**Kick-off: 30 t rail transfer car**

Heavy-engineering plants move large cylindrical bodies, such as rolls, drums and cold ladle shells, between bays on a straight track. They need a low, cable-fed electric rail car that cradles the body on its side. We plan to build 60 a year.

**Load.** The load is 30 t. It rests on two turned bands of 2,500 mm diameter, each 500 mm wide, centred 2,400 mm apart, and nothing stands out beyond them. Its centre of gravity may lie 100 mm off the middle lengthwise. The bands must not be marked. The cradling parts must come off for repair.

**Track.** The gauge is 1,435 mm between the heads of 38 kg/m rails. The foundation takes 110 kN a wheel. Everything but the wheels must clear the rail top by at least 40 mm. A 380 V three-phase trailing cable lies along the track's centre.

**Running.** Travel is 20 m/min, with a 5 m/min creep for placing. An operator walks beside the car. Duty is 12 runs an hour of up to 20 m, over two shifts, 300 days a year. An emergency stop at full load must take no more than 0.5 m. The car must stop at the track's end even if one sensor fails. A dead car must be towable.

**Size and mass.** At most 4.8 m long and 2.45 m wide, controls included, with the deck no more than 750 mm above the rail. Empty mass is at most 7.5 t, the limit of the workshop crane.

**Surroundings.** Indoors, 0 to 40 °C, with metal dust and grease on the rails. Electrical enclosures must reach IP54.

**Cost.** Factory cost should be no more than €20,000. Processes and suppliers are open.

# The design

**What the wheels and the cradle carry**

I allow 6.8 t for the car, so 36.8 t stands on the rails. That is 361 kN, or 90 kN on each of four wheels. A load 100 mm off centre over a 3,250 mm wheelbase adds 294 × 0.1 / 3.25 / 2 = 4.5 kN. I design for 95 kN, inside the foundation's 110.

The same offset puts 80 kN on the most heavily loaded of four cradle points. All heights below are above the rail.

**Getting a strong frame under 750 mm**

The obvious frame is a pair of girders on top of the wheels. A 440 mm flange reaches 420 mm above the rail. With 20 mm of air and a girder only 356 mm deep, the 14 mm deck on it comes out at 810 mm, so that layout is out.

Instead each wheel runs inside a box girder. The girders stand 1,500 mm apart and are 561 mm deep between the wheels and 356 mm over them. The deck lies at 680 mm.

This also gives each wheel a bearing on both sides, 280 mm apart. The axle then bends by 47.5 kN × 0.14 m = 6.7 kN m. A long axle with its wheel overhung by 150 mm would see 14 kN m.

The girders are lightly stressed. The saddles stand only 425 mm inboard of the axles, so payload and frame give about 41 kN m. Over 0.54 m between flanges that is 76 kN, or 10 MPa in the 380 × 20 bottom flange. Room for wheel and bearings sets the section. Webs, diaphragms, cross webs, end plates and bent wheel plates are all 15 mm S235, so one plate thickness feeds most of the nest. I pay for that in mass.

The deck is 14 mm plate on channel stringers and cross beams. A 30 mm deck without stringers would add about 1,170 kg and save 120, taking the car to 7.85 t. The crane limit rules it out.

At 60 cars a year, laser-cut plate and fillet welds need no tooling beyond jigs. A cast end frame would need large patterns and still have to be joined to the girders.

**Holding a cylinder without marking it**

Flat V-blocks would touch each band along single lines. I use four welded saddles whose 20 mm faces are rolled to a 1,260 mm radius and run from 9° to 47° off the vertical. Each saddle is 600 mm long, which covers the 500 mm band.

Metal dust trapped against painted steel would scratch the bands. So 10 mm of polyurethane is glued into each face, which brings it to the bands' 1,250 mm. Borne evenly, 80 kN presses on it at only about 0.23 MPa.

With the load bearing evenly, the resultant lies near 28° and the side thrust is 80 × tan 28° = 43 kN. If a body sits on the crests, where the lining ends at 46.5°, the thrust reaches 80 × tan 46.5° = 84 kN. Two 40 mm pins in each base take it at 84,000 / 2,513 = 33 MPa. The six M24 bolts only hold down. They are reached from the saddle's ends and run into tapped flanges and pads, so no one has to work under the deck.

**Setting four wheels true in a welded frame**

Welding will not hold wheel alignment, and milling a 4 m frame is expensive. Each cast-steel bearing housing therefore seats on two small pads, one above it and one beside it, on a bent plate. The pads are milled loose. They are welded on in one jig after the frame has been stress relieved.

A 30 mm tongue on the level pad fits a 30.5 mm groove in the housing. It sets the gauge and carries flange thrust. The upright pad's tongue is 26 mm wide, so it cannot fight the first. Shims from 0.5 to 3.5 mm set height and line.

The wheels are sand-cast 42CrMo4, 400 mm on the tread, with only the rim hardened, to about 340 HB. The axles are turned from quenched and tempered C45 bar. Flange thrust of a tenth of the wheel load, 9.5 kN at the 200 mm tread radius, raises the bending to 6.65 + 9.5 × 0.2 / 2 = 7.6 kN m. At the 110 mm wheel seat, less its keyway, the stress is then about 64 MPa.

The bearings are 22218 spherical rollers, rated 330 kN. Under the wheel load alone their life is (330 / 47.5)^3.33, or about 640 million turns, against roughly one million a year. That leaves ample room for flange thrust. The axle sets their size. They also accept some misalignment. The outboard one locates each axle and the inboard one floats 2 mm each way.

**One motor, two driven wheels**

I take rolling resistance as 1.5 % on dirty rail, which is 5.4 kN. Reaching 0.33 m/s in 2 s adds 6.1 kN, so starting needs 11.5 kN.

A 4 kW motor gives 26.5 N m. Through 90:1 at 94 % that is 2,240 N m, or 11.2 kN at the treads. The inverter's 150 % gives 16.8 kN. A 2.2 kW motor would peak at 9.3 kN, take about 3 s to reach speed and leave little for a bad rail joint.

Driving one wheel would need up to 20 % adhesion at 16.8 kN, too much on greasy rail. Two wheels need 10 %. A geared motor on each wheel would do it, but with two reducers, two brakes and matched control. The cost aim decides for one motor, one hollow-shaft reducer and a line shaft.

Gear couplings at both ends of that shaft take up misalignment. With their bolts out, a dead car rolls free for towing; with the reducer's out too, the drive drops from between the mounted wheelsets.

The reducer hangs on a bed tied to the cross beam and the deck. A hatch above reaches its oil filler.

The duty means 57,600 stops a year, which would wear brake linings. The inverter therefore does the service stops, feeding a resistor on a girder's inboard face. The 40 N m spring brake holds the car and makes emergency stops. It puts 3,600 N m on the shaft, under the reducer's 4,000 N m rating.

**Power, controls and the track's end**

The trailing cable is gripped on the centre line by an arm under a cross beam, so its pull never reaches the inlet. Cables run in steel conduit through the beams and in sleeves through the girders, with a bush or edge trim on every tube end.

The folded-sheet control box hangs on the girder, within the deck's edge. The operator walks with a pendant that has two-step buttons, creep first.

Inductive switches stop the car at each end. Beyond them a track ramp lifts a roller lever, which drops both contactors through a two-channel relay. A spring-return key lets the car creep back off the ramp.

**Assembly and service**

The girders are welded upside down, then joined to the deck and cross beams. Stress relief, pads and paint follow. With the frame still upside down, complete wheelsets go in from its underside and are shimmed, and the drive goes between them. The car is turned over, the saddles, lined after painting, are bolted on and the electrics are fitted. Each bearing has a grease nipple and a way out for old grease.

**Check against the brief**

- **Load, 30 t:** met by calculation for girders, axles, bearings and pins. Saddles, cross beams and their welds must still be worked out; proof load to be tested.
- **Bands unmarked:** to be tested, with metal dust on the polyurethane linings. Loads must match 2,500 mm. A larger one lands on the crests and tries to tip the saddles, and there is only 29 mm between load and deck. Each saddle's two middle bolts alone hold it, at (84 × 0.419 − 80 × 0.193) / 0.32 / 2 = 31 kN apiece, which is light for an M24. But the deck's edge then takes 80 + 2 × 31 = 142 kN, and its ribs have yet to be checked for that.
- **Removable cradle:** met; 24 bolts.
- **Gauge and rail:** met, with 15 mm of flange play.
- **Wheel load:** met on level rails, 95 kN standing against 110. In an emergency stop the load's axis, 1.96 m above the rail, throws about 5 kN more onto each leading wheel, which makes about 100 kN. Twisted track loads one diagonal more, which isn't shown: the frame's twist stiffness must be set against the track's level tolerance, still to be asked of the buyer.
- **Rail clearance:** met, 50 mm against 40.
- **Supply:** met; 380 V inlet, and the cable held on the centre line.
- **Speed:** met, 20 m/min (1,440 / 90 = 16 rpm). The 5 m/min creep is an inverter setting, to be tested. Placing is by eye.
- **Duty:** met by calculation for bearings and braking; a loaded stop puts only 2 kJ into a 400 W resistor. Weld fatigue and gear life are not shown yet and need their own sums.
- **Emergency stop:** to be tested. 18 kN on 36.8 t gives 0.11 m, plus 0.1 m for a 0.3 s delay, against 0.5 m. That takes about 11 % grip; on grease, 3 % still keeps within 0.5 m. An empty car will lock its driven wheels and may flat-spot them. This stays open: the brake torque should come down, and 20 N m would still stop the full load in 0.23 + 0.1 m. The empty car would then need about 27 % grip instead of 54 %, so its wheels could still lock on greasy rail; the test must settle the torque. If one driven wheel slips on grease, the other's coupling takes the whole torque. A single key would then bear 96 kN on 60 × 4.5 mm of its side, or about 356 MPa. That is about the yield of C45, and a crushed key could leave the car unbraked, so each coupling hub has a second key opposite the first. Even if one of the two takes two thirds of the load, it sees only about 237 MPa.
- **Track's end:** to be tested. A second, separate switch backs up the first, but both need their flags and ramps fixed to the track.
- **Towing:** met by calculation. The wheels roll free once someone has removed the coupling bolts. The brake's hand release has no latch, so that the brake cannot be left off. A flat 20 mm eye on each end plate takes a rigid bar by a 30 mm pin. It is sized for 25 kN, as a tug may pull against the closed brake's 18 kN and 5.4 kN of rolling resistance. That pull acts 28 mm below the middle of the deck plate and bends the plate's edge by 0.7 kN m, or 89 MPa over the eye's 240 mm. The bar must be hitched before the bolts come out and stay on until they are back, as the freed car has no brake.
- **Size:** met; 4.45 × 2.20 m over the towing eyes, deck at 680 mm, against 4.8 × 2.45 m and 750 mm. The control knobs stay inside the deck's edge.
- **Mass:** not shown yet; 6.8 t is an allowance, only 0.7 t under the limit. The pieces' masses must be added up before release, and the car weighed.
- **Heat and IP54:** to be tested. An estimated 130 W in 25 m³/h of air is a 16 K rise, too warm on a 40 °C day if continuous. The motor runs only about 12 minutes an hour, plus creep, which should lower it. The mean heat, with standing losses, is still to be worked out; if it is too much, the box needs a larger fan.
- **Cost:** not costed against the €20,000; material, bought parts and hours must be priced before release. One drive, common plate and bought gearing serve it.
- **Volume, 60 a year:** suits laser cutting, welding jigs and sand casting.

design.py (build123d, millimetres) builds the pieces and their assembly, and ends with product, the parts list, where each made piece names the folder of its shop programs. Its other words: bodies: what moves as one, the first standing still; joins: how the copies of a body hold; joints: a tree, each at 0 in the pose drawn; stops: copies that meet at the end of a range; loops: pins that close a linkage; couples: gears, screws, belts and cables; rolls: how it runs on the floor; cables: drawn only; order: each copy with the way it comes from, and how far; show: about six seconds of the product at work; along: threaded on before the wire is fixed; carries: the load of its use; yearly: how many are made in a year; spec: the ratings, loads, sizes and flows of such a product; drives: what moves each axis; tools: tool points with their payload; unit: two parts of one bought reducer or screw. Part 1 of 4:

FILE: design.py
"""Cable-fed rail transfer car, 30 t, with four saddles. X runs along the track; the car stands on its wheel flanges."""

import math

from build123d import *


# ---- track and wheels
GAUGE = 1435  # between the heads of 38 kg/m rails
FLANGE_PLAY = 15
TREAD_D = 400
FLANGE_D = 440
FLANGE_T = 25
FLANGE_CONE = 5  # the flange thins by this toward its tip
FLANGE_ROOT = 4
RIM_W = 130
RIM_BORE = 330
HUB_D = 176
HUB_L = 140
DISC_T = 34
DISC_DRAFT = 6  # over the depth of each recess
DISC_FILLET = 15
DISC_HOLE = 32
DISC_HOLE_PCD = 255
WHEEL_CHAMFER = 2
AXLE_X = 1625
AXLE_Z = FLANGE_D / 2
WHEEL_Y = (GAUGE - FLANGE_PLAY) / 2 - FLANGE_T + RIM_W / 2

# ---- plate
THIN, PLATE, THICK, HEAVY = 10, 15, 20, 25

# ---- deck and its edges
DECK_L = 4250
DECK_W = 2200
DECK_T = 14
DECK_TOP = 700
DECK_LIP = 5  # the deck stands out over the fascia
UNDER = DECK_TOP - DECK_T
CHANNEL_H, CHANNEL_W, CHANNEL_T = 160, 65, 8
FASCIA_Y = DECK_W / 2 - DECK_LIP
FASCIA_Z = UNDER - CHANNEL_H
END_X = DECK_L / 2 - DECK_LIP - PLATE  # inner face of an end plate
LOBE_Z = 255
LOBE_OUT, LOBE_IN, ARCH_Y = 920, 595, 460
HATCH_X, HATCH_L, HATCH_W = -1700, 300, 400  # over the reducer's filler; 13 kg
HATCH_GAP = 2
LEDGE_W = 35  # to each side of the seam
HATCH_SCREWS = [(x * (HATCH_L / 2 - 18), y * (HATCH_W / 2 - 60)) for x in (-1, 1) for y in (-1, 1)]

# ---- box girders
GIRDER_W = 270  # over the webs
TOP_FLANGE_W = 310
BOTTOM_FLANGE_W = 380
WEB_TOP = UNDER - HEAVY
WEB_BOTTOM = 145
WEB_Y = WHEEL_Y + GIRDER_W / 2  # outer face of the outer web
BAY = WHEEL_Y - GIRDER_W / 2  # half the room between the girders
CLEAR_Z = (FLANGE_D - TREAD_D) / 2 + 50  # 50 above the rail
WHEEL_SLOT_X, WHEEL_SLOT_W = 1385, 170
SHORT_DIAPHRAGM_H = 200
COPE = 20  # clears the corner welds and vents the cells
NOTCH = 8  # round the top flange and its weld
CROSS_X = (350, 1050, 1350)  # cross webs and diaphragms
BRACKET_X = (AXLE_X, 1885)
RIB_X = (600, CROSS_X[1])
BENT_W, BENT_R = 100, 25
PAD_W, PAD_T, PAD_FROM, PAD_TO = 80, 8, -60, 150
TONGUE_W, TONGUE_H, TONGUE_FROM, TONGUE_TO, TONGUE_PLAY = 30, 6, -35, 85, 0.5  # on the level pad, 25 clear of its welds: sets the gauge, and takes the flange's thrust
SIDE_TONGUE_W = 26  # on the upright pad it only guides the shim: its groove leaves 2 each way for what the welds pull
SHIM_T, SHIM_PLAY = 2, 1  # made up from 0.5 to 3.5 thick when wheels and reducer are lined up
WINDOW_W, WINDOW_H = 70, 55
WEDGE_L, WEDGE_ANGLE, WEDGE_WINDOW = 230, 9, 55
SHELF_Z, SHELF_W = 180, 50
GUSSET_FOOT, BRACKET_FOOT, BRACKET_HEAD = 30, 45, 1060
LASHING_HOLE, LASHING_AT = 50, (965, 410)
HITCH_Z, HITCH_FOOT, HITCH_TIP, HITCH_OUT = 655, 240, 90, 105  # the towing eyes lie flat on the end plates, close under the deck
HITCH_HOLE, HITCH_PIN_OUT = 32, 60  # for a 30 mm pin, dropped in from above

# ---- cross beams, stringers and cable ways
SADDLE_BEAM_Z, SADDLE_BEAM_W, MIDDLE_BEAM_W = 405, 360, 200
STRINGER_Y = 370
STRINGER_L = CROSS_X[1] - CROSS_X[0] - PLATE
END_STRINGER_L = END_X - CROSS_X[2] - PLATE / 2
CABLE_Z = 590
CONDUIT_Y, CONDUIT_D, CONDUIT_WALL = -520, 48, 3
CONDUIT_L = CROSS_X[2] - CROSS_X[0] + 50
SMALL_CONDUIT_D, SMALL_CONDUIT_WALL, SMALL_CONDUIT_L = 20, 2, 400
SLEEVE_X, SLEEVE_W, SLEEVE_H, SLEEVE_WALL, SLEEVE_R = 240, 150, 50, 4, 8
SLEEVE_L = GIRDER_W + 16
SLEEVE_PLAY, CONDUIT_PLAY = 1, 0.4  # in the holes that take them; the sleeve lies on its hole's floor
GUARD_LIP, GUARD_WALL, GUARD_DEEP, GUARD_GRIP = 2, 1.5, 6, 0.6  # bushes and trims that guard the cables at each tube's end
NUT_PAD, MOUNT_PAD = 60, 40

# ---- saddles: their faces lie on one circle
SADDLE_X, SADDLE_L, SADDLE_H = 1200, 600, 420
LINING_T, LINING_INSET = 10, 0.5  # the inset, in degrees, stays bare at toe and crest
CRADLE_R = 1250 + LINING_T  # of the steel; the lining fits the bands
TOE_ANGLE, CREST_ANGLE = 9, 47
CRADLE_Z = PLATE + (CRADLE_R + THICK) * math.cos(math.radians(TOE_ANGLE))  # the circle's centre above the deck: the toe lies on the base
SADDLE_TOE, SADDLE_BACK = 190, DECK_W / 2
SADDLE_INSET = 70  # of the side webs
SADDLE_WEB_TOE = 260
SADDLE_RIB_Y = (435, 635, 945)
SADDLE_BOLT_Y = (540, 780, 995)
SADDLE_BOLT_X = SADDLE_L / 2 - SADDLE_INSET / 2
SHEAR_PIN, SHEAR_PIN_AT, SHEAR_PIN_PLAY = 40, (110, 700), 1  # two in each base take the load's side thrust, so the bolts only hold down
CREST_Y = (CRADLE_R + THICK) * math.sin(math.radians(CREST_ANGLE))  # the face plate's lower corner
CREST_Z = CRADLE_Z - (CRADLE_R + THICK) * math.cos(math.radians(CREST_ANGLE))
TOP_LAND = 2  # left by the bevel under the top plate's front edge
CREST_BEVEL = SADDLE_H - TOP_LAND - CREST_Z

# ---- axles and their bearings
BEARING_BORE, BEARING_OD, BEARING_W = 90, 160, 40  # 22218
RACE_R = 73
BEARING_Y = 140  # from the wheel's middle
JOURNAL_D = BEARING_BORE + 0.02  # m6
WHEEL_BORE = 110
SEAT_D = WHEEL_BORE + 0.09  # s6
SEAL_D, SEAL_OD, SEAL_W = 105, 130, 12  # DIN 3760
SEAL_LEAD = (2.5, 7)  # radial and along: the 20 degree lead-in that DIN 3760 asks before a lip
FLOAT, END_PLAY = 2, 0.3  # each inboard bearing floats so far both ways; in each outboard one two rings fill this room
AXLE_COLLAR_D, AXLE_COLLAR_W = 125, 15
AXLE_END = BEARING_Y + BEARING_W / 2 - 1  # 1 short, so that the end plate clamps the ring
LEAD_IN = 1
CENTRE_DEEP, CENTRE_ANGLE = 7, 60
RELIEF_W, RELIEF_DEEP = 3, 0.4  # lets the grinding wheel run out
WHEEL_KEY = (28, 16, 110, 10)  # DIN 6885: width, height, length, depth in the shaft
COUPLING_KEY = (20, 12, 80, 7.5)
REDUCER_KEY = (25, 14, 180, 9)
KEY_PLAY = 0.4  # over a key's back
KEY_GRIP = 0.05  # a shaft's keyway is P9
RETAINER_D, RETAINER_PITCH, RETAINER_TAP = 104, 64, 22  # the end plate's bolts stand close to the ring that it clamps

# ---- corner bearing housing: its axis is z, the bearing's middle z = 0, the wheel lies toward -z
HOUSING_R = 100  # of the body, and from the axis to each seat
HOUSING_BACK, HOUSING_FACE = -45, 35
HOUSING_MID = (HOUSING_BACK + HOUSING_FACE) / 2
HOUSING_CORNER = 38
HOUSING_DRAFT = 1.5
HOUSING_STOCK = 3  # on the casting's seats
ARM_L, ARM_T, ARM_CAST_T, ARM_FILLET = 150, 32, 35, 10
ARM_LAND_X, ARM_LAND_Z, ARM_LAND_R = 88, -24, 10  # the milled land under the bolt's washer
FOOT_BOLT, FOOT_HOLE = 120, 24  # from the axis; the hole leaves room for shimming
TONGUE_GROOVE_TO = TONGUE_TO + ARM_LAND_R + 3  # ends short of the bolt, so that the arm is solid under its washer
CLAMP_AT, CLAMP_HOLE, CLAMP_BORE, CLAMP_DEEP = (-85, 84), 9, 14, 6  # holds it down on the mill
SHOULDER_D, SHOULDER_Z = 146, -26
SEAL_Z, LIP_D = -39, SEAL_D + 3
NIPPLE_R, NIPPLE_BOSS, NIPPLE_TAP, GREASE_WAY = 104, 30, 8, 4
COVER_D, COVER_T, COVER_PCD, COVER_TAP = 196, 10, 178, 18
COVER_ANGLE = 15  # of the first of six screws
CROWN_D, CROWN_H = 156, 15
SPIGOT_D, SPIGOT_L = BEARING_OD - 0.06, HOUSING_FACE - BEARING_W / 2 - FLOAT - END_PLAY
RELIEF_VALVE_R, RELIEF_VALVE_ANGLE = 60, 225  # lets the old grease out of a blind cover
RECESS_D, RECESS_Z, THROUGH_RECESS_Z = 144, 7, -8
ORING_BORE, ORING_CORD, ORING_Z = 154, 3.5, -6.5
GROOVE_D, GROOVE_W = 154.4, 4.8
SEAT = HOUSING_R + SHIM_T + PAD_T  # from the axle to each leg of a bent plate
KNEE_X = AXLE_X - SEAT - PLATE  # back of the upright leg
KNEE_Z = AXLE_Z + SEAT + PLATE  # top of the level leg

# ---- line shaft: a gear coupling at each end takes up misalignment and end float, lets the drive drop out, and with its bolts out frees a dead car for towing
COUPLING_Y = 320  # where the two flanges meet
COUPLING_BORE, COUPLING_HUB, COUPLING_L, COUPLING_GAP = 75, 110, 100, 6  # the gap lies between the shafts' ends
COUPLING_D, COUPLING_T, COUPLING_PCD = 230, 20, 196
COUPLING_SLEEVE_D, COUPLING_SLEEVE_L, COUPLING_LIP = 158, 88, 10
COUPLING_MODULE, COUPLING_TEETH, COUPLING_TEETH_Z = 3, 44, (52, 72)
COUPLING_SEAT = COUPLING_BORE + 0.04  # n6
DRIVEN_END = WHEEL_Y - COUPLING_Y - COUPLING_GAP / 2
SEAL_SLEEVE_L, SEAL_SLEEVE_BORE, DRIVEN_BODY_D = 45, 86, 82
SLEEVE_SEAT = SEAL_SLEEVE_BORE + 0.09
LINE_END = COUPLING_Y - COUPLING_GAP / 2
LINE_BODY = COUPLING_Y - COUPLING_L
LINE_SHOULDER_D = 100
COLLAR_D, COLLAR_W, COLLAR_BORE = 122, 26, 90.05

# ---- reducer, its bed and the motor
STAGES = ((4, 66, 15), (2.5, 80, 18), (2, 92, 20))  # module, wheel, pinion, from the output back
STAGE_Z = ((-180, -110), (-105, -55), (-50, -20))
SHAFT_X = [sum(m * (a + b) / 2 for m, a, b in STAGES[:k]) for k in range(4)]
RATIO = math.prod(a / b for m, a, b in STAGES)
REDUCER_Y, REDUCER_W, REDUCER_WALL = -20, 200, 14
REDUCER_R = (150, 125)
REDUCER_BORE, REDUCER_HUB, REDUCER_HUB_OUT = 90, 115, 25
REDUCER_JOURNALS = (REDUCER_HUB, 50, 40, 30)
REDUCER_FEET_X, REDUCER_FOOT, REDUCER_BOLT_Y = (-120, 215), (60, 28, 340), 142  # from the output's axis and the case's middle
BED_Z, BED_FROM, BED_W, BED_WINDOW = SADDLE_BEAM_Z - THICK, -165, 380, (160, 120)  # carries on the saddle beam's flange; the window is over the filler
BED_WEB_Y, BED_WEB_HEAD, BED_WEB_TOE = 85, 135, 25
BELL_L = 60
MOTOR_FLANGE, MOTOR_FLANGE_T, MOTOR_PCD, MOTOR_SPIGOT = 250, 13, 215, 180  # IEC 112M B5
MOTOR_SHAFT, MOTOR_SHAFT_L = 28, 60
MOTOR_D, MOTOR_FRONT, MOTOR_BACK, MOTOR_L = 220, -62, -256, 375
STATOR_D, ROTOR_D, STACK_Z, STACK_L = 175, 110, -135, 135
TERMINAL_BOX, TERMINAL_BOX_Y, TERMINAL_BOX_Z, MOTOR_GLANDS = 112, 164, -125, (25, 135)
TERMINAL_BOARD = 40
BRAKE_D, BRAKE_DISC, BRAKE_PLATE, BRAKE_GAP, BRAKE_L = 160, 10, 8, 0.3, 55
MOTOR_WATTS, MOTOR_RPM, BRAKE_TORQUE, GEAR_YIELD, OVERLOAD = 4000, 1440, 40, 0.94, 1.5
MOTOR_X = SHAFT_X[3] - AXLE_X
RELEASE_Z, RELEASE_ANGLE, RELEASE_SWING = -292, 112, 8  # the brake's hand release points to the car's end; it has no latch, and springs back when it is let go
RELEASE_STEM, RELEASE_L = 125, 250  # from the motor's axis
RELEASE_STEM_D, RELEASE_THREAD, RELEASE_ROD, RELEASE_KNOB = 20, 12, 16, 32

# ---- control box: x along the car, y up, z out of its door, from the middle of its back
BOX_X, BOX_Z = -295, 310
BOX_W, BOX_H, BOX_D, BOX_LIP = 450, 320, 160, 18
SHEET, SHEET_R, CORNER_GAP = 1.5, 1.5, 0.2
DOOR_W, DOOR_H, DOOR_D = BOX_W + 6, BOX_H + 6, 15
RIM_T = 3
GASKET_T, GASKET_SQUEEZE, GASKET_W, GASKET_IN = 5, 1, 10, 5
DOOR_FACE = BOX_D + GASKET_T - GASKET_SQUEEZE + SHEET
HINGE_X, HINGE_L, HINGE_R, HINGE_LEAF, HINGE_UP, DOOR_SWING = 150, 50, 4.5, 2.5, 6, 85
HINGE_PIN = 4
HINGE_Y, HINGE_Z = BOX_H / 2 + HINGE_UP, DOOR_FACE - DOOR_D - 4
STAY_PIVOT, STAY_POST = (0, DOOR_FACE - 9), (66, 136)  # y and z, on the door's and the box's left side
STAY_W, STAY_T, STAY_SLOT, STAY_NOTCH, STAY_PAD, STAY_STUD = 18, 3, 6.4, 6, 24, 16
WAVE_GAP = 0.75  # the lock nut presses the wave washer into this, with about 150 N: set it so that the door lifts with 30 to 50 N
MAIN_SWITCH_AT, STOP_AT, LOCK_AT = (35, 115), (140, 115), (0, -120)
MAIN_SWITCH, MAIN_SWITCH_KEY, MAIN_SWITCH_BLOCK = 48, (3.2, 13), (42, 42, 48)  # its plate; its key in the door's hole and its contacts
PLUGS_AT, PLUG_HOLE = ((-108, 121), (0, 37)), 8  # y and z, on the right side
PANEL_HOLE, LOCK_D, LOCK_FLAT = 22.3, 19, 16
LOCK_L, LOCK_SQUARE, CAM_T, STOP_STROKE = 16, 8, 3, 5
DOOR_STUD_AT, BOX_STUD_AT = (90, 115), (-40, 110)
BACK_OFF_AT, BACK_OFF_BEZEL, BACK_OFF_FACE, BACK_OFF_KEY = (22, 90), (30, 9), 19, (24, 42)  # y and z, on the left side
LOOM_Y, LOOM_Z, LOOM_TURN_X, DOOR_CLIP_AT = -22, 85, -80, (-12, 62)  # the door's four leads hang in a loop along the hinge, from a clip on the right side to one on the door
LOOM_PITCH, LOOM_R = 6.2, 23  # they lie two by two
CLIP_D, CLIP_W, CLIP_WALL, CLIP_LEGS, CLIP_SCREW, CLIP_STUD = 15, 12, 2.3, 1.6, 17, 12
BOND_X, BOND_Y, BOND_Z = -45, 205, 70  # the earth lead from the box's top to a pad on the girder
STUD_FLANGE, STUD_FLANGE_T = 14, 1  # of the earth and panel studs; its face is kept free of paint
EARTH_STUD, TOOTHED_T = 14, 0.7
PANEL_X, PANEL_W, PANEL_H, PANEL_T, SPACER_L = 10, 380, 270, 2, 7
PANEL_Z = SHEET + STUD_FLANGE_T + SPACER_L + PANEL_T
PANEL_STUDS, PANEL_STUD_L = [(x * 120, y * 122) for x in (-1, 1) for y in (-1, 1)], 25
BOX_BOLTS, PANEL_NOTCH = [(x * 160, y * 128) for x in (-1, 1) for y in (-1, 1)], 12  # the notches let a socket reach these
GLAND_Z = 50
POWER_GLANDS, CONTROL_GLANDS = (-5, 33), (68, 172, 204)  # motor, supply; brake, transformer, field wiring
THERMAL_GLAND, RESISTOR_GLAND, FINAL_LIMIT_GLAND = (116, 100), (-120, 100), (82, 100)  # x and z, in a front row
PENDANT_GLAND, BEND_GUARD_L = (-22, 90), 90  # y and z, on the left side
RIGHT_GLAND_Y = -75
POWER_GLAND, CONTROL_GLAND = (25, 15, 30), (20, 10, 25)  # thread, cable, across flats
HOOK_X, HOOK_Y, HOOK_D, HOOK_L, HOOK_RISE, HOOK_R, HOOK_ANGLE = -277, 140, 14, 158, 22, 28, 30  # stands on the girder, left of the box
HOOK_HEAD = (26, 4)  # upset, for the weld
STRAIN_EYE_AT = (-350, 100)  # on the girder: the strain wire of the pendant's lead is made fast here, and takes every pull
PENDANT_W, PENDANT_H, PENDANT_D, PENDANT_DROP, PENDANT_EYE, PENDANT_Z = 56, 125, 50, 18, 20, 130
HANK_TURNS, HANK_PITCH, HANK_W, HANK_BOTTOM = 5, 12, 68, -90  # the pendant's 3 m lead hangs on the hook
INVERTER_X, INVERTER = -135, (70, 180, 140)
INVERTER_SCREWS = [(x * 25, y * 97) for x in (-1, 1) for y in (-1, 1)]
VENT, VENT_Y, VENT_Z = 92, 98, 68  # cut-outs in the left side: filter fan below, outlet filter above
FILTER, FILTER_T, FILTER_D, FAN_T = 109, 4, 12, 25
RAIL_X, RAIL_Y, RAIL_L, RAIL_SCREW = 55, (55, RIGHT_GLAND_Y), 280, 130
RAIL_W, RAIL_H, RAIL_BACK = 35, 7.5, 27  # EN 60715
DEVICES = {  # place along its rail, rail, width, height, depth, poles
    "Main contactor": (-58, 0, 45, 78, 86, 4),
    "Motor terminals": (POWER_GLANDS[0], 0, 32, 56, 50, 4),
    "Supply terminals": (POWER_GLANDS[1], 0, 30, 56, 50, 5),
    "Brake rectifier": (CONTROL_GLANDS[0], 0, 35, 70, 60, 2),
    "Breaker": (122, 0, 72, 86, 72, 4),
    "Control breaker": (177, 0, 36, 86, 72, 2),
    "Brake contactor": (-58, 1, 45, 58, 60, 4),
    "Safety relay": (-22, 1, 23, 70, 95, 3),
    "Travel relay": (6, 1, 30, 70, 70, 3),
    "Earth terminals": (48, 1, 48, 56, 50, 8),
    "Control terminals": (125, 1, 96, 56, 60, 16),
}

# ---- transformer case: like the box, from the top of its back
CASE_X, CASE_Z = 315, 350
CASE_W, CASE_D, CASE_FRONT, CASE_SLOPE = 350, 100, 115, 50
CHASSIS_T, CHASSIS_R, CHASSIS_H, CHASSIS_EAVE = 2, 2, 201, 5  # back and roof stand out beyond the hood
HOOD_GASKET_W, HOOD_GASKET_T, HOOD_SQUEEZE = 6, 4, 1.2  # under every edge of the hood
TAB_D, TAB_FOOT, TAB_FROM, TAB_TO = 24, 16, -20, -150  # the hood's brackets
HOOD_SCREWS, HOOD_SCREW_Z = (TAB_FROM - 20, TAB_TO + 20), 15
CASE_BOLTS = [(x * 140, y) for x in (-1, 1) for y in (-22, -160)]
CASE_GLANDS, CASE_GLAND_Z = (-130, -85, -25, 25, 75, 120), 40
TRANSFORMER_AT, TRANSFORMER = (-105, -78), (72, 84, 78)
TRANSFORMER_SCREWS = [(x * 44, y * 28) for x in (-1, 1) for y in (-1, 1)]
STRIP_AT, STRIP, STRIP_SCREW = (45, -85), (196, 40, 48), 88
CASE_STUD_AT, HOOD_STUD_AT = (0, -140), (0, -40)

# ---- fittings under the deck
BEACON_X, BEACON_Y = 2030, STRINGER_Y + CHANNEL_W / 2 + 4
BEACON_D, BEACON_BASE, BEACON_H, BEACON_SCREW = 96, 60, 145, 57
INLET_X, INLET_Z, INLET, INLET_SCREW = 1960, 450, (110, 90, 80), 70
TOW_EYE = (1720, 130)  # x and z: the arm takes the trailing cable's grip, and lays the cable on the track's centre line, 450 from the ramps
EYE_PLATE_X, EYE_PLATE_R, EYE_PLATE_HOLE, EYE_PLATE_DROP = 1780, 30, 26, 35  # keeps the cable's tail up, from the arm to the inlet
SWITCH_X, SWITCH, SWITCH_SCREWS = 1440, (40, 118, 40), ((-10, 40), (10, 100))
SWITCH_PLATE = (60, 130, 5)
FINAL_LIMIT_X, FINAL_HEAD, FINAL_SHAFT = -150, (30, 25), 8  # its lever runs on to a ramp at each end of the track, 40 wide and 72 above the rail
FINAL_ARM, FINAL_SWING, ROLLER = (60, 16, 8), 70, (24, 20)  # the contacts are forced open once the roller has risen 6, and it can rise 39; the ramp lifts it 22
RESISTOR_X, RESISTOR_Z, RESISTOR, RESISTOR_SCREW, RESISTOR_LEADS = -165, 400, (265, 60, 30), 145, (116, 14)  # inside the near girder; leads to the chopper and from its thermal switch
INLET_SHROUD, INLET_PINS, INLET_KEY = (63.4, 55.6, 46), (30.3, 6, 8), (6, 3)  # IEC 60309-2, 32 A, 3P + N + E, 6 h: outside, bore, length; circle, live pins, earth pin

# ---- screws and holes
HEX = {5: (8, 3.5, 4.7), 6: (10, 4, 5.2), 8: (13, 5.3, 6.8), 12: (18, 7.5, 10.8), 16: (24, 10, 14.8), 20: (30, 12.5, 18), 24: (36, 15, 21.5)}  # across flats, head, nut
WASHER = {5: (5.3, 10, 1), 6: (6.4, 12, 1.6), 8: (8.4, 16, 1.6), 12: (13, 24, 2.5), 20: (21, 37, 3), 24: (25, 44, 4)}
LOCKING_NUT = {5: 6.2, 6: 7, 8: 9.2, 16: 19.6, 20: 24}  # over the nylon ring
CLEAR = {5: 5.5, 8: 9, 10: 11, 12: 13.5, 16: 17.5, 20: 22, 24: 26}
SUNK_D = 22.4  # ISO 10642 M10
TAPPING_D, TAPPING_PILOT = 4.8, 3.8  # ISO 7049

UP, DOWN = (Align.CENTER, Align.CENTER, Align.MIN), (Align.CENTER, Align.CENTER, Align.MAX)
BOTH = (-1, 1)


def polar(radius, degrees):
    return radius * math.cos(math.radians(degrees)), radius * math.sin(math.radians(degrees))


def mirrored(half):
    """A whole outline from its right half."""
    return [*half, *[(-x, y) for x, y in reversed(half)]]


def corners(sketch, *points):
    """The sketch's vertices that lie at these points."""
    return [v for v in sketch.vertices() if any(math.dist((v.X, v.Y), p) < 0.01 for p in points)]


# ======================================================================== frame
def saddle_bolts(rows):
    """Where the saddles' bolts stand on the deck, for these rows."""
    return [(e * SADDLE_X + x * SADDLE_BOLT_X, s * y) for s in BOTH for e in BOTH for x in BOTH for y in rows]


SHEAR_PINS = [(k * SHEAR_PIN_AT[0], SHEAR_PIN_AT[1]) for k in BOTH]


def make_deck():
    with BuildPart() as deck:
        with BuildSketch():
            RectangleRounded(DECK_L, DECK_W, DECK_LIP)
            with Locations((HATCH_X, 0)):
                RectangleRounded(HATCH_L + 2 * HATCH_GAP, HATCH_W + 2 * HATCH_GAP, 10 + HATCH_GAP, mode=Mode.SUBTRACT)
            with Locations(*saddle_bolts(SADDLE_BOLT_Y)):
                Circle(CLEAR[24] / 2, mode=Mode.SUBTRACT)
            with Locations(*[(e * SADDLE_X + x, s * y) for s in BOTH for e in BOTH for x, y in SHEAR_PINS]):
                Circle((SHEAR_PIN + SHEAR_PIN_PLAY) / 2, mode=Mode.SUBTRACT)
        extrude(amount=DECK_T)
    return deck.part


def make_hatch():
    with BuildPart() as hatch:
        with BuildSketch():
            RectangleRounded(HATCH_L, HATCH_W, 10)
            with GridLocations(0, HATCH_W - 200, 1, 2):
                SlotOverall(50, 16, mode=Mode.SUBTRACT)  # for lifting hooks
        extrude(amount=DECK_T)
        with Locations(*[(x, y, DECK_T) for x, y in HATCH_SCREWS]):
            CounterSinkHole(CLEAR[10] / 2, SUNK_D / 2, counter_sink_angle=90)
    return hatch.part


def make_hatch_ledge():
    with BuildPart() as ledge:
        with BuildSketch():
            RectangleRounded(HATCH_L + 2 * LEDGE_W, HATCH_W + 2 * LEDGE_W, 10)
            RectangleRounded(HATCH_L - 2 * LEDGE_W, HATCH_W - 2 * LEDGE_W, 10, mode=Mode.SUBTRACT)
        extrude(amount=THIN)
        with Locations(*HATCH_SCREWS):
            Hole(10 / 2)
    return ledge.part


def make_end_plate():
    with BuildPart() as plate:
        with BuildSketch():
            Polygon(*mirrored([(FASCIA_Y, UNDER), (FASCIA_Y, FASCIA_Z), (LOBE_OUT, LOBE_Z), (LOBE_IN, LOBE_Z), (ARCH_Y, FASCIA_Z)]), align=None)
        extrude(amount=PLATE)
    return plate.part


def channel(length):
    """Along x, its back on z = 0."""
    with BuildPart() as bar:
        with BuildSketch(Plane.YZ):
            Rectangle(CHANNEL_H, CHANNEL_W, align=(Align.CENTER, Align.MIN))
            with Locations((0, CHANNEL_T)):
                Rectangle(CHANNEL_H - 2 * CHANNEL_T, CHANNEL_W, align=(Align.CENTER, Align.MIN), mode=Mode.SUBTRACT)
        extrude(amount=length / 2, both=True)
    return bar.part


def make_side_channel():
    return channel(2 * END_X)


def make_stringer():
    return channel(STRINGER_L)


def make_end_stringer():
    return channel(END_STRINGER_L)


BEACON_HOLES = [(BEACON_X + k * BEACON_SCREW - END_X + END_STRINGER_L / 2, CHANNEL_H / 2, BEACON_Y - STRINGER_Y) for k in BOTH]


def make_beacon_stringer():
    with BuildPart() as bar:
        add(channel(END_STRINGER_L))
        with Locations(*[Location(at, (-90, 0, 0)) for at in BEACON_HOLES]):
            Hole(5 / 2, CHANNEL_T)
    return bar.part


def make_girder_web():
    with BuildPart() as web:
        with BuildSketch() as side:
            Polygon(*mirrored([(END_X, WEB_TOP), (END_X, KNEE_Z), (KNEE_X, KNEE_Z), (KNEE_X, WEB_BOTTOM)]), align=None)
            fillet(corners(side, *[(e * KNEE_X, KNEE_Z) for e in BOTH]), BENT_R + PLATE)
            with Locations(*[(e * (AXLE_X + FOOT_BOLT), KNEE_Z) for e in BOTH]):
                RectangleRounded(WINDOW_W, 2 * WINDOW_H, 8, mode=Mode.SUBTRACT)  # for the housing's nut
            with Locations(*[(e * SLEEVE_X, CABLE_Z + SLEEVE_PLAY / 2) for e in BOTH]):
                RectangleRounded(SLEEVE_W + SLEEVE_PLAY, SLEEVE_H + SLEEVE_PLAY, SLEEVE_R, mode=Mode.SUBTRACT)
        extrude(amount=PLATE)
    return web.part


TOP_FLANGE_HOLES = [(x, y - WHEEL_Y) for x, y in saddle_bolts(SADDLE_BOLT_Y[1:2]) if y > 0]


def make_top_flange():
    """The car is craned with its saddles off, by four M24 swivel hoist rings in the outer tapped holes."""
    with BuildPart() as flange:
        Box(2 * END_X, TOP_FLANGE_W, HEAVY, align=UP)
        with Locations(*TOP_FLANGE_HOLES):
            Hole(24 / 2)
    return flange.part


def make_bottom_flange():
    with BuildPart() as flange:
        with BuildSketch():
            Rectangle(2 * KNEE_X, BOTTOM_FLANGE_W)
            with GridLocations(2 * KNEE_X, 0, 2, 1):
                RectangleRounded(2 * (KNEE_X - WHEEL_SLOT_X), WHEEL_SLOT_W, 30, mode=Mode.SUBTRACT)  # the wheel runs here
        extrude(amount=THICK)
    return flange.part


def diaphragm(height):
    with BuildPart() as plate:
        with BuildSketch() as face:
            Rectangle(GIRDER_W - 2 * PLATE, height, align=(Align.CENTER, Align.MAX))
            chamfer(face.vertices(), COPE)
        extrude(amount=PLATE)
    return plate.part


def make_diaphragm():
    return diaphragm(WEB_TOP - WEB_BOTTOM)


def make_short_diaphragm():
    return diaphragm(SHORT_DIAPHRAGM_H)


def make_bent_plate():
    """Frames the wheel opening; the axle is at the origin, the car's end toward +x."""
    end, toe, back = END_X - AXLE_X, CLEAR_Z - AXLE_Z, SEAT + PLATE
    with BuildPart() as plate:
        with BuildSketch(Plane.XZ) as side:
            Polygon((end, SEAT), (end, back), (-back, back), (-back, toe), (-SEAT, toe), (-SEAT, SEAT), align=None)
            fillet(corners(side, (-SEAT, SEAT)), BENT_R)
            fillet(corners(side, (-back, back)), BENT_R + PLATE)
        extrude(amount=BENT_W / 2, both=True)
        with Locations((FOOT_BOLT, 0, back), Location((-back, 0, -FOOT_BOLT), (0, -90, 0))):
            Hole(CLEAR[20] / 2, PLATE)
    return plate.part


def pad_outline():
    with BuildSketch() as face:
        with Locations(((PAD_FROM + PAD_TO) / 2, 0)):
            RectangleRounded(PAD_TO - PAD_FROM, PAD_W, 3)
    return face.sketch


def tongued_pad(tongue):
    """x = 0 is at the axle; its tongue lies in the housing's groove."""
    with BuildPart() as pad:
        extrude(pad_outline(), PAD_T)
        with Locations((TONGUE_FROM, 0, PAD_T)):
            Box(TONGUE_TO - TONGUE_FROM, tongue, TONGUE_H, align=(Align.MIN, Align.CENTER, Align.MIN))
        chamfer(pad.edges().filter_by(Axis.X).group_by(Axis.Z)[-1], LEAD_IN)
        with Locations((FOOT_BOLT, 0)):
            Hole(CLEAR[20] / 2)
    return pad.part


def make_bearing_pad():
    return tongued_pad(TONGUE_W)


def make_side_pad():
    return tongued_pad(SIDE_TONGUE_W)


def make_housing_shim():
    """It slides in along the pad's tongue, and the bolt then keeps it there."""
    with BuildPart() as shim:
        with BuildSketch():
            add(pad_outline())
            with Locations((TONGUE_TO + SHIM_PLAY, 0)):
                Rectangle(2 * PAD_TO, TONGUE_W + SHIM_PLAY, align=(Align.MAX, Align.CENTER), mode=Mode.SUBTRACT)
            with Locations((FOOT_BOLT, 0)):
                Circle((20 + SHIM_PLAY) / 2, mode=Mode.SUBTRACT)
        extrude(amount=SHIM_T)
    return shim.part


def make_reducer_shim():
    """Slotted toward -x, so that it slides in with the bolt slack."""
    length = REDUCER_FOOT[2] - 2 * REDUCER_BOLT_Y
    with BuildPart() as shim:
        with BuildSketch():
            RectangleRounded(length, REDUCER_FOOT[0], 3)
            with Locations((-length / 2, 0)):
                SlotCenterToCenter(length, 20 + SHIM_PLAY, mode=Mode.SUBTRACT)
        extrude(amount=SHIM_T)
    return shim.part


def make_wedge_web():
    """Under the bottom flange; x = 0 is the back of the bent plate, and the nut sits in the gap before it."""
    rise, top = math.tan(math.radians(WEDGE_ANGLE)), WEB_BOTTOM - THICK
    with BuildPart() as web:
        with BuildSketch():
            Polygon((-WEDGE_WINDOW, top), (10 - WEDGE_L, top), *[(-x, CLEAR_Z + THIN + x * rise) for x in (WEDGE_L - 10, WEDGE_WINDOW)], align=None)
        extrude(amount=PLATE)
    return web.part


def make_wedge_flange():
    with BuildPart() as flange:
        Box(WEDGE_L, BENT_W, THIN, align=(Align.MAX, Align.CENTER, Align.MIN))
    return flange.part


def make_knee_rib():
    with BuildPart() as rib:
        Box(KNEE_X - CROSS_X[2] - THIN / 2, SHELF_W, THIN, align=UP)
    return rib.part


def outrigger(*lower):
    """A plate from the girder's web out into the side channel, notched for the top flange."""
    tip, back, flange = FASCIA_Y - CHANNEL_W, FASCIA_Y - CHANNEL_T, WHEEL_Y + TOP_FLANGE_W / 2 + NOTCH
    low, high = FASCIA_Z + CHANNEL_T, UNDER - CHANNEL_T - 1
    with BuildSketch() as face:
        tongue = [(tip, FASCIA_Z), (tip, low), (back, low), (back, high), (tip, high), (tip, UNDER)]
        Polygon(*lower, *tongue, (flange, UNDER), (flange, WEB_TOP - NOTCH), (WEB_Y, WEB_TOP - NOTCH), align=None)
        chamfer(corners(face, *tongue[2:4]), COPE / 2)
    return face.sketch


def make_gusset():
    with BuildPart() as gusset:
        extrude(outrigger((WEB_Y, WEB_BOTTOM), (WEB_Y + GUSSET_FOOT, WEB_BOTTOM), (FASCIA_Y - DECK_LIP, FASCIA_Z)), THIN)
        with Locations(LASHING_AT):
            Hole(LASHING_HOLE / 2)  # for lashing the car down on a lorry
    return gusset.part


def make_bracket():
    with BuildPart() as bracket:
        extrude(outrigger((WEB_Y, KNEE_Z), (WEB_Y + BRACKET_FOOT, KNEE_Z), (BRACKET_HEAD, FASCIA_Z)), THIN)
    return bracket.part


def make_deck_rib():
    with BuildPart() as rib:
        extrude(outrigger((WEB_Y, FASCIA_Z)), THIN)
    return rib.part


def cross_web(bottom):
    notch = WHEEL_Y - TOP_FLANGE_W / 2 - NOTCH
    with BuildPart() as web:
        with BuildSketch():
            Polygon(*mirrored([(notch, UNDER), (notch, WEB_TOP - NOTCH), (BAY, WEB_TOP - NOTCH), (BAY, bottom)]), align=None)
            with Locations((CONDUIT_Y, CABLE_Z)):
                Circle((CONDUIT_D + CONDUIT_PLAY) / 2, mode=Mode.SUBTRACT)
        extrude(amount=PLATE)
    return web.part


def make_saddle_beam_web():
    return cross_web(SADDLE_BEAM_Z)


def make_middle_beam_web():
    return cross_web(WEB_BOTTOM + THICK)


def make_saddle_beam_flange():
    with BuildPart() as flange:
        Box(SADDLE_BEAM_W, 2 * BAY, THICK, align=UP)
    return flange.part


def make_middle_beam_flange():
    with BuildPart() as flange:
        Box(MIDDLE_BEAM_W, 2 * BAY, THICK, align=UP)
    return flange.part


def tapped_pad(size, thickness, thread):
    with BuildPart() as pad:
        with BuildSketch():
            RectangleRounded(size, size, 4)
        extrude(amount=thickness)
        Hole(thread / 2)
    return pad.part


def make_nut_pad():
    return tapped_pad(NUT_PAD, HEAVY, 24)


def make_mounting_pad():
    return tapped_pad(MOUNT_PAD, THIN, 8)


def tube(outside, wall, length):
    with BuildPart() as pipe:
        Cylinder(outside / 2, length)
        Hole(outside / 2 - wall)
    return pipe.part


def make_conduit():
    return tube(CONDUIT_D, CONDUIT_WALL, CONDUIT_L)


def make_small_conduit():
    return tube(SMALL_CONDUIT_D, SMALL_CONDUIT_WALL, SMALL_CONDUIT_L)


def make_cable_sleeve():
    with BuildPart() as sleeve:
        with BuildSketch():
            RectangleRounded(SLEEVE_W, SLEEVE_H, SLEEVE_R)
            RectangleRounded(SLEEVE_W - 2 * SLEEVE_WALL, SLEEVE_H - 2 * SLEEVE_WALL, SLEEVE_R - SLEEVE_WALL, mode=Mode.SUBTRACT)
        extrude(amount=SLEEVE_L / 2, both=True)
    return sleeve.part


def make_conduit_bush(outside, wall):
    """Bought; the tube's end is z = 0, and its barbed spigot points to -z."""
    with BuildPart() as bush:
        Cylinder(outside / 2, GUARD_LIP, align=UP)
        with Locations(*[(0, 0, -k * GUARD_DEEP) for k in range(3)]):
            Cone(outside / 2 - wall - GUARD_GRIP / 2, outside / 2 - wall + GUARD_GRIP / 2, GUARD_DEEP, align=DOWN)
        Hole(outside / 2 - wall - GUARD_WALL)
        fillet(bush.edges().group_by(Axis.Z)[-1], GUARD_LIP / 2)
    return bush.part


def sleeve_wall(more):
    """The sleeve's section, thickened by this on both sides."""
    with BuildSketch() as wall:
        RectangleRounded(SLEEVE_W + 2 * more, SLEEVE_H + 2 * more, SLEEVE_R + more)
        RectangleRounded(SLEEVE_W - 2 * (SLEEVE_WALL + more), SLEEVE_H - 2 * (SLEEVE_WALL + more), SLEEVE_R - SLEEVE_WALL - more, mode=Mode.SUBTRACT)
    return wall.sketch


def make_edge_trim():
    """Bought by the metre, and clipped round the sleeve's end, which is z = 0."""
    with BuildPart() as trim:
        extrude(sleeve_wall(GUARD_WALL), GUARD_LIP)
        extrude(sleeve_wall(GUARD_WALL), -GUARD_DEEP)
        extrude(sleeve_wall(0), -GUARD_DEEP, mode=Mode.SUBTRACT)
    return trim.part


BED_HOLES = [(x, k * REDUCER_BOLT_Y) for x in REDUCER_FEET_X for k in BOTH]


def make_drive_bed():
    """The reducer hangs under it; the origin is over the middle of the output shaft."""
    with BuildPart() as bed:
        with BuildSketch():
            with Locations((BED_FROM, 0)):
                Rectangle(AXLE_X - SADDLE_X - SADDLE_BEAM_W / 2 - BED_FROM, BED_W, align=(Align.MIN, Align.CENTER))
            RectangleRounded(*BED_WINDOW, 20, mode=Mode.SUBTRACT)
        extrude(amount=THICK)
        with Locations(*BED_HOLES):
            Hole(20 / 2)
    return bed.part


def make_drive_bed_web():
    """Ties the bed to the saddle beam's web, which is at x = 0, and to the deck."""
    toe, top = CROSS_X[2] + PLATE / 2 - AXLE_X + BED_FROM, UNDER - SADDLE_BEAM_Z
    with BuildPart() as web:
        with BuildSketch() as face:
            Polygon((0, 0), (0, top), (-BED_WEB_HEAD, top), (toe, BED_WEB_TOE), (toe, 0), align=None)
            chamfer(corners(face, (0, 0), (0, top)), COPE / 2)
        extrude(amount=PLATE)
    return web.part


def make_cable_eye():
    with BuildPart() as eye:
        with BuildSketch():
            Circle(EYE_PLATE_R)
            Rectangle(2 * EYE_PLATE_R, EYE_PLATE_DROP, align=(Align.CENTER, Align.MIN))
        extrude(amount=THIN)
        Hole(EYE_PLATE_HOLE / 2)
    return eye.part


def make_tow_arm():
    """Its eye is the origin; its root lies under the saddle beam, from web to web."""
    root = [(x - TOW_EYE[0], BED_Z - TOW_EYE[1]) for x in CROSS_X[1:]]
    edges = [math.degrees(math.atan2(z, x) + k * math.acos(EYE_PLATE_R / math.hypot(x, z))) for (x, z), k in zip(root, (1, -1))]
    with BuildPart() as arm:
        with BuildSketch():
            Circle(EYE_PLATE_R)
            Polygon(*root[::-1], *[polar(EYE_PLATE_R, a) for a in edges], align=None)
        extrude(amount=PLATE)
        Hole(EYE_PLATE_HOLE / 2)
    return arm.part


def make_towing_eye():
    """Its foot, on an end plate, is y = 0; it points to +y."""
    with BuildPart() as eye:
        with BuildSketch() as face:
            Polygon(*mirrored([(HITCH_FOOT / 2, 0), (HITCH_TIP / 2, HITCH_OUT)]), align=None)
            fillet(corners(face, *[(k * HITCH_TIP / 2, HITCH_OUT) for k in BOTH]), 25)
            with Locations((0, HITCH_PIN_OUT)):
                Circle(HITCH_HOLE / 2, mode=Mode.SUBTRACT)
        extrude(amount=THICK)
    return eye.part


def make_switch_plate():
    with BuildPart() as plate:
        with BuildSketch():
            RectangleRounded(*SWITCH_PLATE[:2], 4, align=(Align.CENTER, Align.MIN))
        extrude(amount=SWITCH_PLATE[2])
        with Locations(*SWITCH_SCREWS):
            Hole(5 / 2)
    return plate.part


# ======================================================================== saddle: y from the car's middle, z from the deck
def make_saddle_base():
    with BuildPart() as base:
        with Locations((0, SADDLE_TOE)):
            Box(SADDLE_L, SADDLE_BACK - SADDLE_TOE, PLATE, align=(Align.CENTER, Align.MIN, Align.MIN))
        with Locations(*[(x * SADDLE_BOLT_X, y) for x in BOTH for y in SADDLE_BOLT_Y]):
            Hole(CLEAR[24] / 2)
        with Locations(*SHEAR_PINS):
            Hole(SHEAR_PIN / 2 + 0.1)
    return base.part


def make_shear_pin():
    """Bought."""
    with BuildPart() as pin:
        Cylinder(SHEAR_PIN / 2, SHEAR_PIN, align=UP)
        chamfer(pin.edges().filter_by(GeomType.CIRCLE), SHEAR_PIN / 10)
    return pin.part


def make_saddle_back():
    with BuildPart() as back:
        Box(SADDLE_L, SADDLE_H - PLATE - THICK, PLATE, align=(Align.CENTER, Align.MIN, Align.MIN))
    return back.part


def make_saddle_top():
    """The bevel under its front edge lies on the end of the face plate."""
    with BuildPart() as top:
        with Locations((0, CREST_Y - CREST_BEVEL)):
            Box(SADDLE_L, SADDLE_BACK - CREST_Y + CREST_BEVEL, THICK, align=(Align.CENTER, Align.MIN, Align.MIN))
        chamfer(top.edges().filter_by(Axis.X).group_by(Axis.Z)[0].sort_by(Axis.Y)[0], THICK - TOP_LAND)
    return top.part


def make_saddle_face():
    """Rolled to the cradle's radius; the toe's upper edge is at the origin, and the plate leaves it along +y."""
    with BuildPart() as face:
        with BuildSketch(Plane.XZ):
            Rectangle(SADDLE_L, THICK, align=(Align.CENTER, Align.MAX))
        revolve(axis=Axis((0, 0, CRADLE_R), (1, 0, 0)), revolution_arc=CREST_ANGLE - TOE_ANGLE)
    return face.part


def make_saddle_lining():
    """Bought as flat sheet, and glued into the face plate; drawn like it, from its own lower edge."""
    with BuildPart() as lining:
        with BuildSketch(Plane.XZ):
            Rectangle(SADDLE_L, LINING_T, align=(Align.CENTER, Align.MIN))
        revolve(axis=Axis((0, 0, CRADLE_R), (1, 0, 0)), revolution_arc=CREST_ANGLE - TOE_ANGLE - 2 * LINING_INSET)
    return lining.part


def make_saddle_web():
    with BuildPart() as web:
        with BuildSketch():
            with Locations((SADDLE_WEB_TOE, PLATE)):
                Rectangle(SADDLE_BACK - PLATE - SADDLE_WEB_TOE, SADDLE_H - THICK - PLATE, align=Align.MIN)
            with Locations((0, CRADLE_Z)):
                Circle(CRADLE_R + THICK, mode=Mode.SUBTRACT)
        extrude(amount=PLATE)
    return web.part


def saddle_rib(y):
    top = min(CRADLE_Z - math.sqrt((CRADLE_R + THICK) ** 2 - y**2), SADDLE_H - THICK)
    with BuildPart() as rib:
        Box(SADDLE_INSET - 2, top - PLATE, PLATE, align=(Align.CENTER, Align.MIN, Align.MIN))
    return rib.part


def make_low_saddle_rib():
    return saddle_rib(SADDLE_RIB_Y[0])


def make_middle_saddle_rib():
    return saddle_rib(SADDLE_RIB_Y[1])


def make_high_saddle_rib():
    return saddle_rib(SADDLE_RIB_Y[2])


# ======================================================================== running gear: z along the axle, outward; keys toward +x, and each coupling hub's second key toward -x
def hub_keyway(bore, key):
    """Width, and distance of its floor from the axis."""
    return key[0], bore / 2 - key[3] + key[1] + KEY_PLAY


def wheel_recess(side):
    """The cast recess between hub and rim, from the hub's face to the rim's."""
    disc = side * DISC_T / 2
    return [(HUB_D / 2, side * HUB_L / 2), (HUB_D / 2 + DISC_DRAFT, disc), (RIM_BORE / 2 - DISC_DRAFT, disc), (RIM_BORE / 2, side * RIM_W / 2)]


def wheel_tyre():
    """Tread and flange, from the outer face to the back."""
    tread, tip, c = TREAD_D / 2, FLANGE_D / 2, WHEEL_CHAMFER
    face, root = RIM_W / 2, FLANGE_T - RIM_W / 2
    return [(tread - c, face), (tread, face - c), (tread, root), (tip - c, root - FLANGE_CONE), (tip, root - FLANGE_CONE - c), (tip, c - face), (tip - c, -face)]


DISC_HOLES = [polar(DISC_HOLE_PCD / 2, 45 + 90 * k) for k in range(4)]


def make_wheel():
    bore, hub, c = WHEEL_BORE / 2, HUB_L / 2, WHEEL_CHAMFER
    width, floor = hub_keyway(WHEEL_BORE, WHEEL_KEY)
    with BuildPart() as wheel:
        with BuildSketch(Plane.XZ) as half:
            Polygon((bore + c, -hub), (bore, c - hub), (bore, hub - c), (bore + c, hub), *wheel_recess(1), *wheel_tyre(), *reversed(wheel_recess(-1)), align=None)
            fillet(corners(half, *wheel_recess(1)[1:3], *wheel_recess(-1)[1:3]), DISC_FILLET)
            fillet(corners(half, wheel_tyre()[2]), FLANGE_ROOT)
        revolve(axis=Axis.Z)
        with Locations(*DISC_HOLES):
            Hole(DISC_HOLE / 2)
        Box(floor, width, HUB_L, align=(Align.MIN, Align.CENTER, Align.CENTER), mode=Mode.SUBTRACT)
    return wheel.part


def lead_in(d):
    """Radial and along, on the edge of a step of this diameter."""
    return SEAL_LEAD if d == SEAL_D else (LEAD_IN, LEAD_IN)


def shaft_outline(steps):
    """Radius and z along a shaft of steps (diameter, from, to): a lead-in on each edge, a relief at each shoulder."""
    points = []
    for k, (d, z0, z1) in enumerate(steps):
        for z, way, beside in ((z0, 1, k - 1), (z1, -1, k + 1)):
            if 0 <= beside < len(steps) and steps[beside][0] > d:
                end = [(d / 2 - RELIEF_DEEP, z), (d / 2 - RELIEF_DEEP, z + way * RELIEF_W), (d / 2, z + way * RELIEF_W)]
            else:
                end = [(d / 2 - lead_in(d)[0], z), (d / 2, z + way * lead_in(d)[1])]
            points += end[::way]
    return points


def keyed_shaft(steps, keyways):
    start, end, centre = steps[0][1], steps[-1][2], CENTRE_DEEP * math.tan(math.radians(CENTRE_ANGLE / 2))
    with BuildPart() as shaft:
        with BuildSketch(Plane.XZ):
            Polygon((0, start + CENTRE_DEEP), (centre, start), *shaft_outline(steps), (centre, end), (0, end - CENTRE_DEEP), align=None)
        revolve(axis=Axis.Z)
        for key, d, z in keyways:
            width, height, length, depth = key
            for k in (BOTH if key == COUPLING_KEY else (1,)):  # a coupling hub has two keys, opposite each other
                with BuildSketch(Plane((k * (d / 2 - depth), 0, 0), (0, k, 0), (k, 0, 0))):
                    with Locations((0, z)):
                        SlotOverall(length, width - KEY_GRIP, rotation=90)
                extrude(amount=height, mode=Mode.SUBTRACT)
    return shaft.part


SHOULDER = BEARING_Y - BEARING_W / 2
AXLE_STEPS = [
    (JOURNAL_D, -AXLE_END, -SHOULDER),
    (SEAL_D, -SHOULDER, -HUB_L / 2 - AXLE_COLLAR_W),
    (AXLE_COLLAR_D, -HUB_L / 2 - AXLE_COLLAR_W, -HUB_L / 2),
    (SEAT_D, -HUB_L / 2, HUB_L / 2),
    (SEAL_D, HUB_L / 2, SHOULDER),
    (JOURNAL_D, SHOULDER, AXLE_END),
]
DRIVEN_SHOULDER, SLEEVE_END = WHEEL_Y - COUPLING_Y - COUPLING_L, BEARING_Y + BEARING_W / 2 + SEAL_SLEEVE_L
DRIVEN_STEPS = [(COUPLING_SEAT, -DRIVEN_END, -DRIVEN_SHOULDER), (DRIVEN_BODY_D, -DRIVEN_SHOULDER, -SLEEVE_END), (SLEEVE_SEAT, -SLEEVE_END, -AXLE_END), *AXLE_STEPS]
LINE_SHOULDER = REDUCER_Y + REDUCER_W + REDUCER_HUB_OUT
LINE_STEPS = [(COUPLING_SEAT, -LINE_END, -LINE_BODY), (REDUCER_BORE - 0.03, -LINE_BODY, LINE_SHOULDER), (LINE_SHOULDER_D, LINE_SHOULDER, LINE_BODY), (COUPLING_SEAT, LINE_BODY, LINE_END)]
AXLE_KEYWAYS = [(WHEEL_KEY, WHEEL_BORE, 0)]
DRIVEN_KEYWAYS = [*AXLE_KEYWAYS, (COUPLING_KEY, COUPLING_BORE, -(DRIVEN_END + DRIVEN_SHOULDER) / 2)]
LINE_KEYWAYS = [*[(COUPLING_KEY, COUPLING_BORE, s * (LINE_BODY + LINE_END) / 2) for s in BOTH], (REDUCER_KEY, REDUCER_BORE, REDUCER_Y + REDUCER_W / 2)]
RETAINER_HOLES = [(0, k * RETAINER_PITCH / 2) for k in BOTH]

def axle(steps, keyways, tapped_ends):
    with BuildPart() as shaft:
        add(keyed_shaft(steps, keyways))
        with Locations(*[(x, y, end * AXLE_END) for end in tapped_ends for x, y in RETAINER_HOLES]):
            Hole(12 / 2, RETAINER_TAP)
    return shaft.part


def make_idle_axle():
    return axle(AXLE_STEPS, AXLE_KEYWAYS, BOTH)


def make_driven_axle():
    return axle(DRIVEN_STEPS, DRIVEN_KEYWAYS, (1,))


def make_line_shaft():
    return keyed_shaft(LINE_STEPS, LINE_KEYWAYS)


def make_bearing_end_plate():
    with BuildPart() as plate:
        Cylinder(RETAINER_D / 2, THIN, align=UP)
        with Locations(*RETAINER_HOLES):
            Hole(CLEAR[12] / 2)
    return plate.part


def make_locating_ring():
    with BuildPart() as part:
        Cylinder(BEARING_OD / 2 - 0.2, FLOAT, align=UP)
        Hole(SHOULDER_D / 2)
    return part.part


def ring(outside, bore, length):
    """A plain ring on z = 0, with a lead-in on each edge; a seal comes on from its top."""
    r, b, c, (radial, along) = outside / 2, bore / 2, LEAD_IN, lead_in(outside)
    with BuildPart() as part:
        with BuildSketch(Plane.XZ):
            Polygon((b, c), (b + c, 0), (r - c, 0), (r, c), (r, length - along), (r - radial, length), (b + c, length), (b, length - c), align=None)
        revolve(axis=Axis.Z)
    return part.part


def make_seal_sleeve():
    return ring(SEAL_D, SEAL_SLEEVE_BORE, SEAL_SLEEVE_L)


COLLAR_SCREWS = [Rot(0, 0, a) * Location((COLLAR_D / 2, 0, COLLAR_W / 2), (0, 90, 0)) for a in (0, 120)]


def make_set_collar():
    with BuildPart() as collar:
        add(ring(COLLAR_D, COLLAR_BORE, COLLAR_W))
        with Locations(*COLLAR_SCREWS):
            Hole(12 / 2, COLLAR_D / 4)
    return collar.part


def housing_casting(stock):
    """The housing as it is cast, drafted both ways from its middle, with this stock on both ends."""
    seat, under, corner = HOUSING_R + HOUSING_STOCK, HOUSING_R - ARM_CAST_T, HOUSING_R - HOUSING_CORNER
    root = -math.sqrt(HOUSING_R**2 - under**2)
    arm = [(corner, seat), (-ARM_L, seat), (-ARM_L, under)]
    with BuildPart() as casting:
        with BuildSketch(Plane.XY.offset(HOUSING_MID)) as section:
            Circle(HOUSING_R)
            Polygon(*arm, (under, under), *[(y, x) for x, y in reversed(arm)], align=None)
            with Locations(polar(NIPPLE_R + HOUSING_STOCK - 10, 225)):
                Rectangle(20, NIPPLE_BOSS, rotation=45)
            fillet(corners(section, (root, under), (under, root)), ARM_FILLET)
            fillet([v for v in section.vertices() if v.X < 0 and v.Y < 0 and math.hypot(v.X, v.Y) < HOUSING_R + 0.1], 4)
        extrude(amount=HOUSING_FACE - HOUSING_MID + stock, both=True, taper=HOUSING_DRAFT)
    return casting.part


HOUSING_ARMS = [Plane((-FOOT_BOLT, HOUSING_R, 0), (1, 0, 0), (0, 1, 0)), Plane((HOUSING_R, -FOOT_BOLT, 0), (0, 1, 0), (1, 0, 0))]
NIPPLE_AT = Plane((*polar(NIPPLE_R, 225), 0), (0, 0, 1), (-1, -1, 0))
COVER_HOLES = [polar(COVER_PCD / 2, COVER_ANGLE + 60 * k) for k in range(6)]
CLAMP_HOLES = [CLAMP_AT, CLAMP_AT[::-1]]
HOUSING_BORES = [(BEARING_OD, -BEARING_W / 2 - FLOAT), (SHOULDER_D, SHOULDER_Z), (SEAL_OD, SEAL_Z), (LIP_D, HOUSING_BACK)]


def make_bearing_housing():
    with BuildPart() as housing:
        add(housing_casting(0))
        for seat in (*HOUSING_ARMS, NIPPLE_AT):
            with Locations(seat):
                Box(8 * HOUSING_R if seat is not NIPPLE_AT else 2 * HOUSING_R, 2 * HOUSING_R, 10, align=UP, mode=Mode.SUBTRACT)
        with BuildSketch(Plane.XY.offset(ARM_LAND_Z)):
            land = (-ARM_LAND_X - ARM_L / 2, HOUSING_R - ARM_T - ARM_LAND_R)
            for place, turn in ((land, 0), (land[::-1], 90)):
                with Locations(place):
                    SlotOverall(ARM_L, 2 * ARM_LAND_R, rotation=turn)
        extrude(amount=HOUSING_FACE - ARM_LAND_Z, mode=Mode.SUBTRACT)
        for d, floor in HOUSING_BORES:
            with Locations((0, 0, floor)):
                Cylinder(d / 2, HOUSING_FACE - floor, align=UP, mode=Mode.SUBTRACT)
        for d, z in ((BEARING_OD, HOUSING_FACE), (SEAL_OD, SHOULDER_Z)):
            chamfer([e for e in housing.edges().filter_by(GeomType.CIRCLE) if abs(e.radius - d / 2) < 0.01 and abs(e.arc_center.Z - z) < 0.01], LEAD_IN)
        with Locations(*[(x, y, HOUSING_FACE) for x, y in COVER_HOLES]):
            Hole(8 / 2, COVER_TAP)
        with Locations(*[Location((x, y, z), (turn, 0, 0)) for x, y in CLAMP_HOLES for z, turn in ((HOUSING_FACE, 0), (HOUSING_BACK, 180))]):
            CounterBoreHole(CLAMP_HOLE / 2, CLAMP_BORE / 2, CLAMP_DEEP)
            with Locations((0, 0, -CLAMP_DEEP)):
                Cone(0, CLAMP_BORE / 2, 0.3 * CLAMP_BORE, align=DOWN, mode=Mode.SUBTRACT)  # the drill's point
        with BuildSketch(*HOUSING_ARMS):  # grooves for the pads' tongues
            with Locations((FOOT_BOLT - TONGUE_GROOVE_TO, 0)):
                RectangleRounded(2 * HOUSING_R, TONGUE_W + TONGUE_PLAY, ARM_LAND_R, align=(Align.MIN, Align.CENTER))
        extrude(amount=-TONGUE_H, mode=Mode.SUBTRACT)
        with Locations(*HOUSING_ARMS):
            Hole(FOOT_HOLE / 2, ARM_CAST_T + 2)
        with Locations(NIPPLE_AT):
            Hole(10 / 2, NIPPLE_TAP)
            Hole(GREASE_WAY / 2, NIPPLE_R - BEARING_OD / 2 + 2)
    return housing.part


def cover_outside():
    """From the spigot's end round to the crown; the flange's seat is z = 0."""
    spigot, rim, crown, c = SPIGOT_D / 2, COVER_D / 2, CROWN_D / 2, LEAD_IN
    return [(spigot - c, -SPIGOT_L), (spigot, c - SPIGOT_L), (spigot, 0), (rim - c, 0), (rim, c), (rim, COVER_T - c), (rim - c, COVER_T), (crown, COVER_T), (crown - CROWN_H + COVER_T, CROWN_H)]


BLIND_INSIDE = [(RECESS_D / 2, -SPIGOT_L), (RECESS_D / 2, RECESS_Z), (0, RECESS_Z), (0, CROWN_H)]
THROUGH_INSIDE = [
    (RECESS_D / 2, -SPIGOT_L), (RECESS_D / 2, THROUGH_RECESS_Z), (SEAL_OD / 2 + LEAD_IN, THROUGH_RECESS_Z), (SEAL_OD / 2, THROUGH_RECESS_Z + LEAD_IN),
    (SEAL_OD / 2, RECESS_Z), (LIP_D / 2, RECESS_Z), (LIP_D / 2, CROWN_H),
]
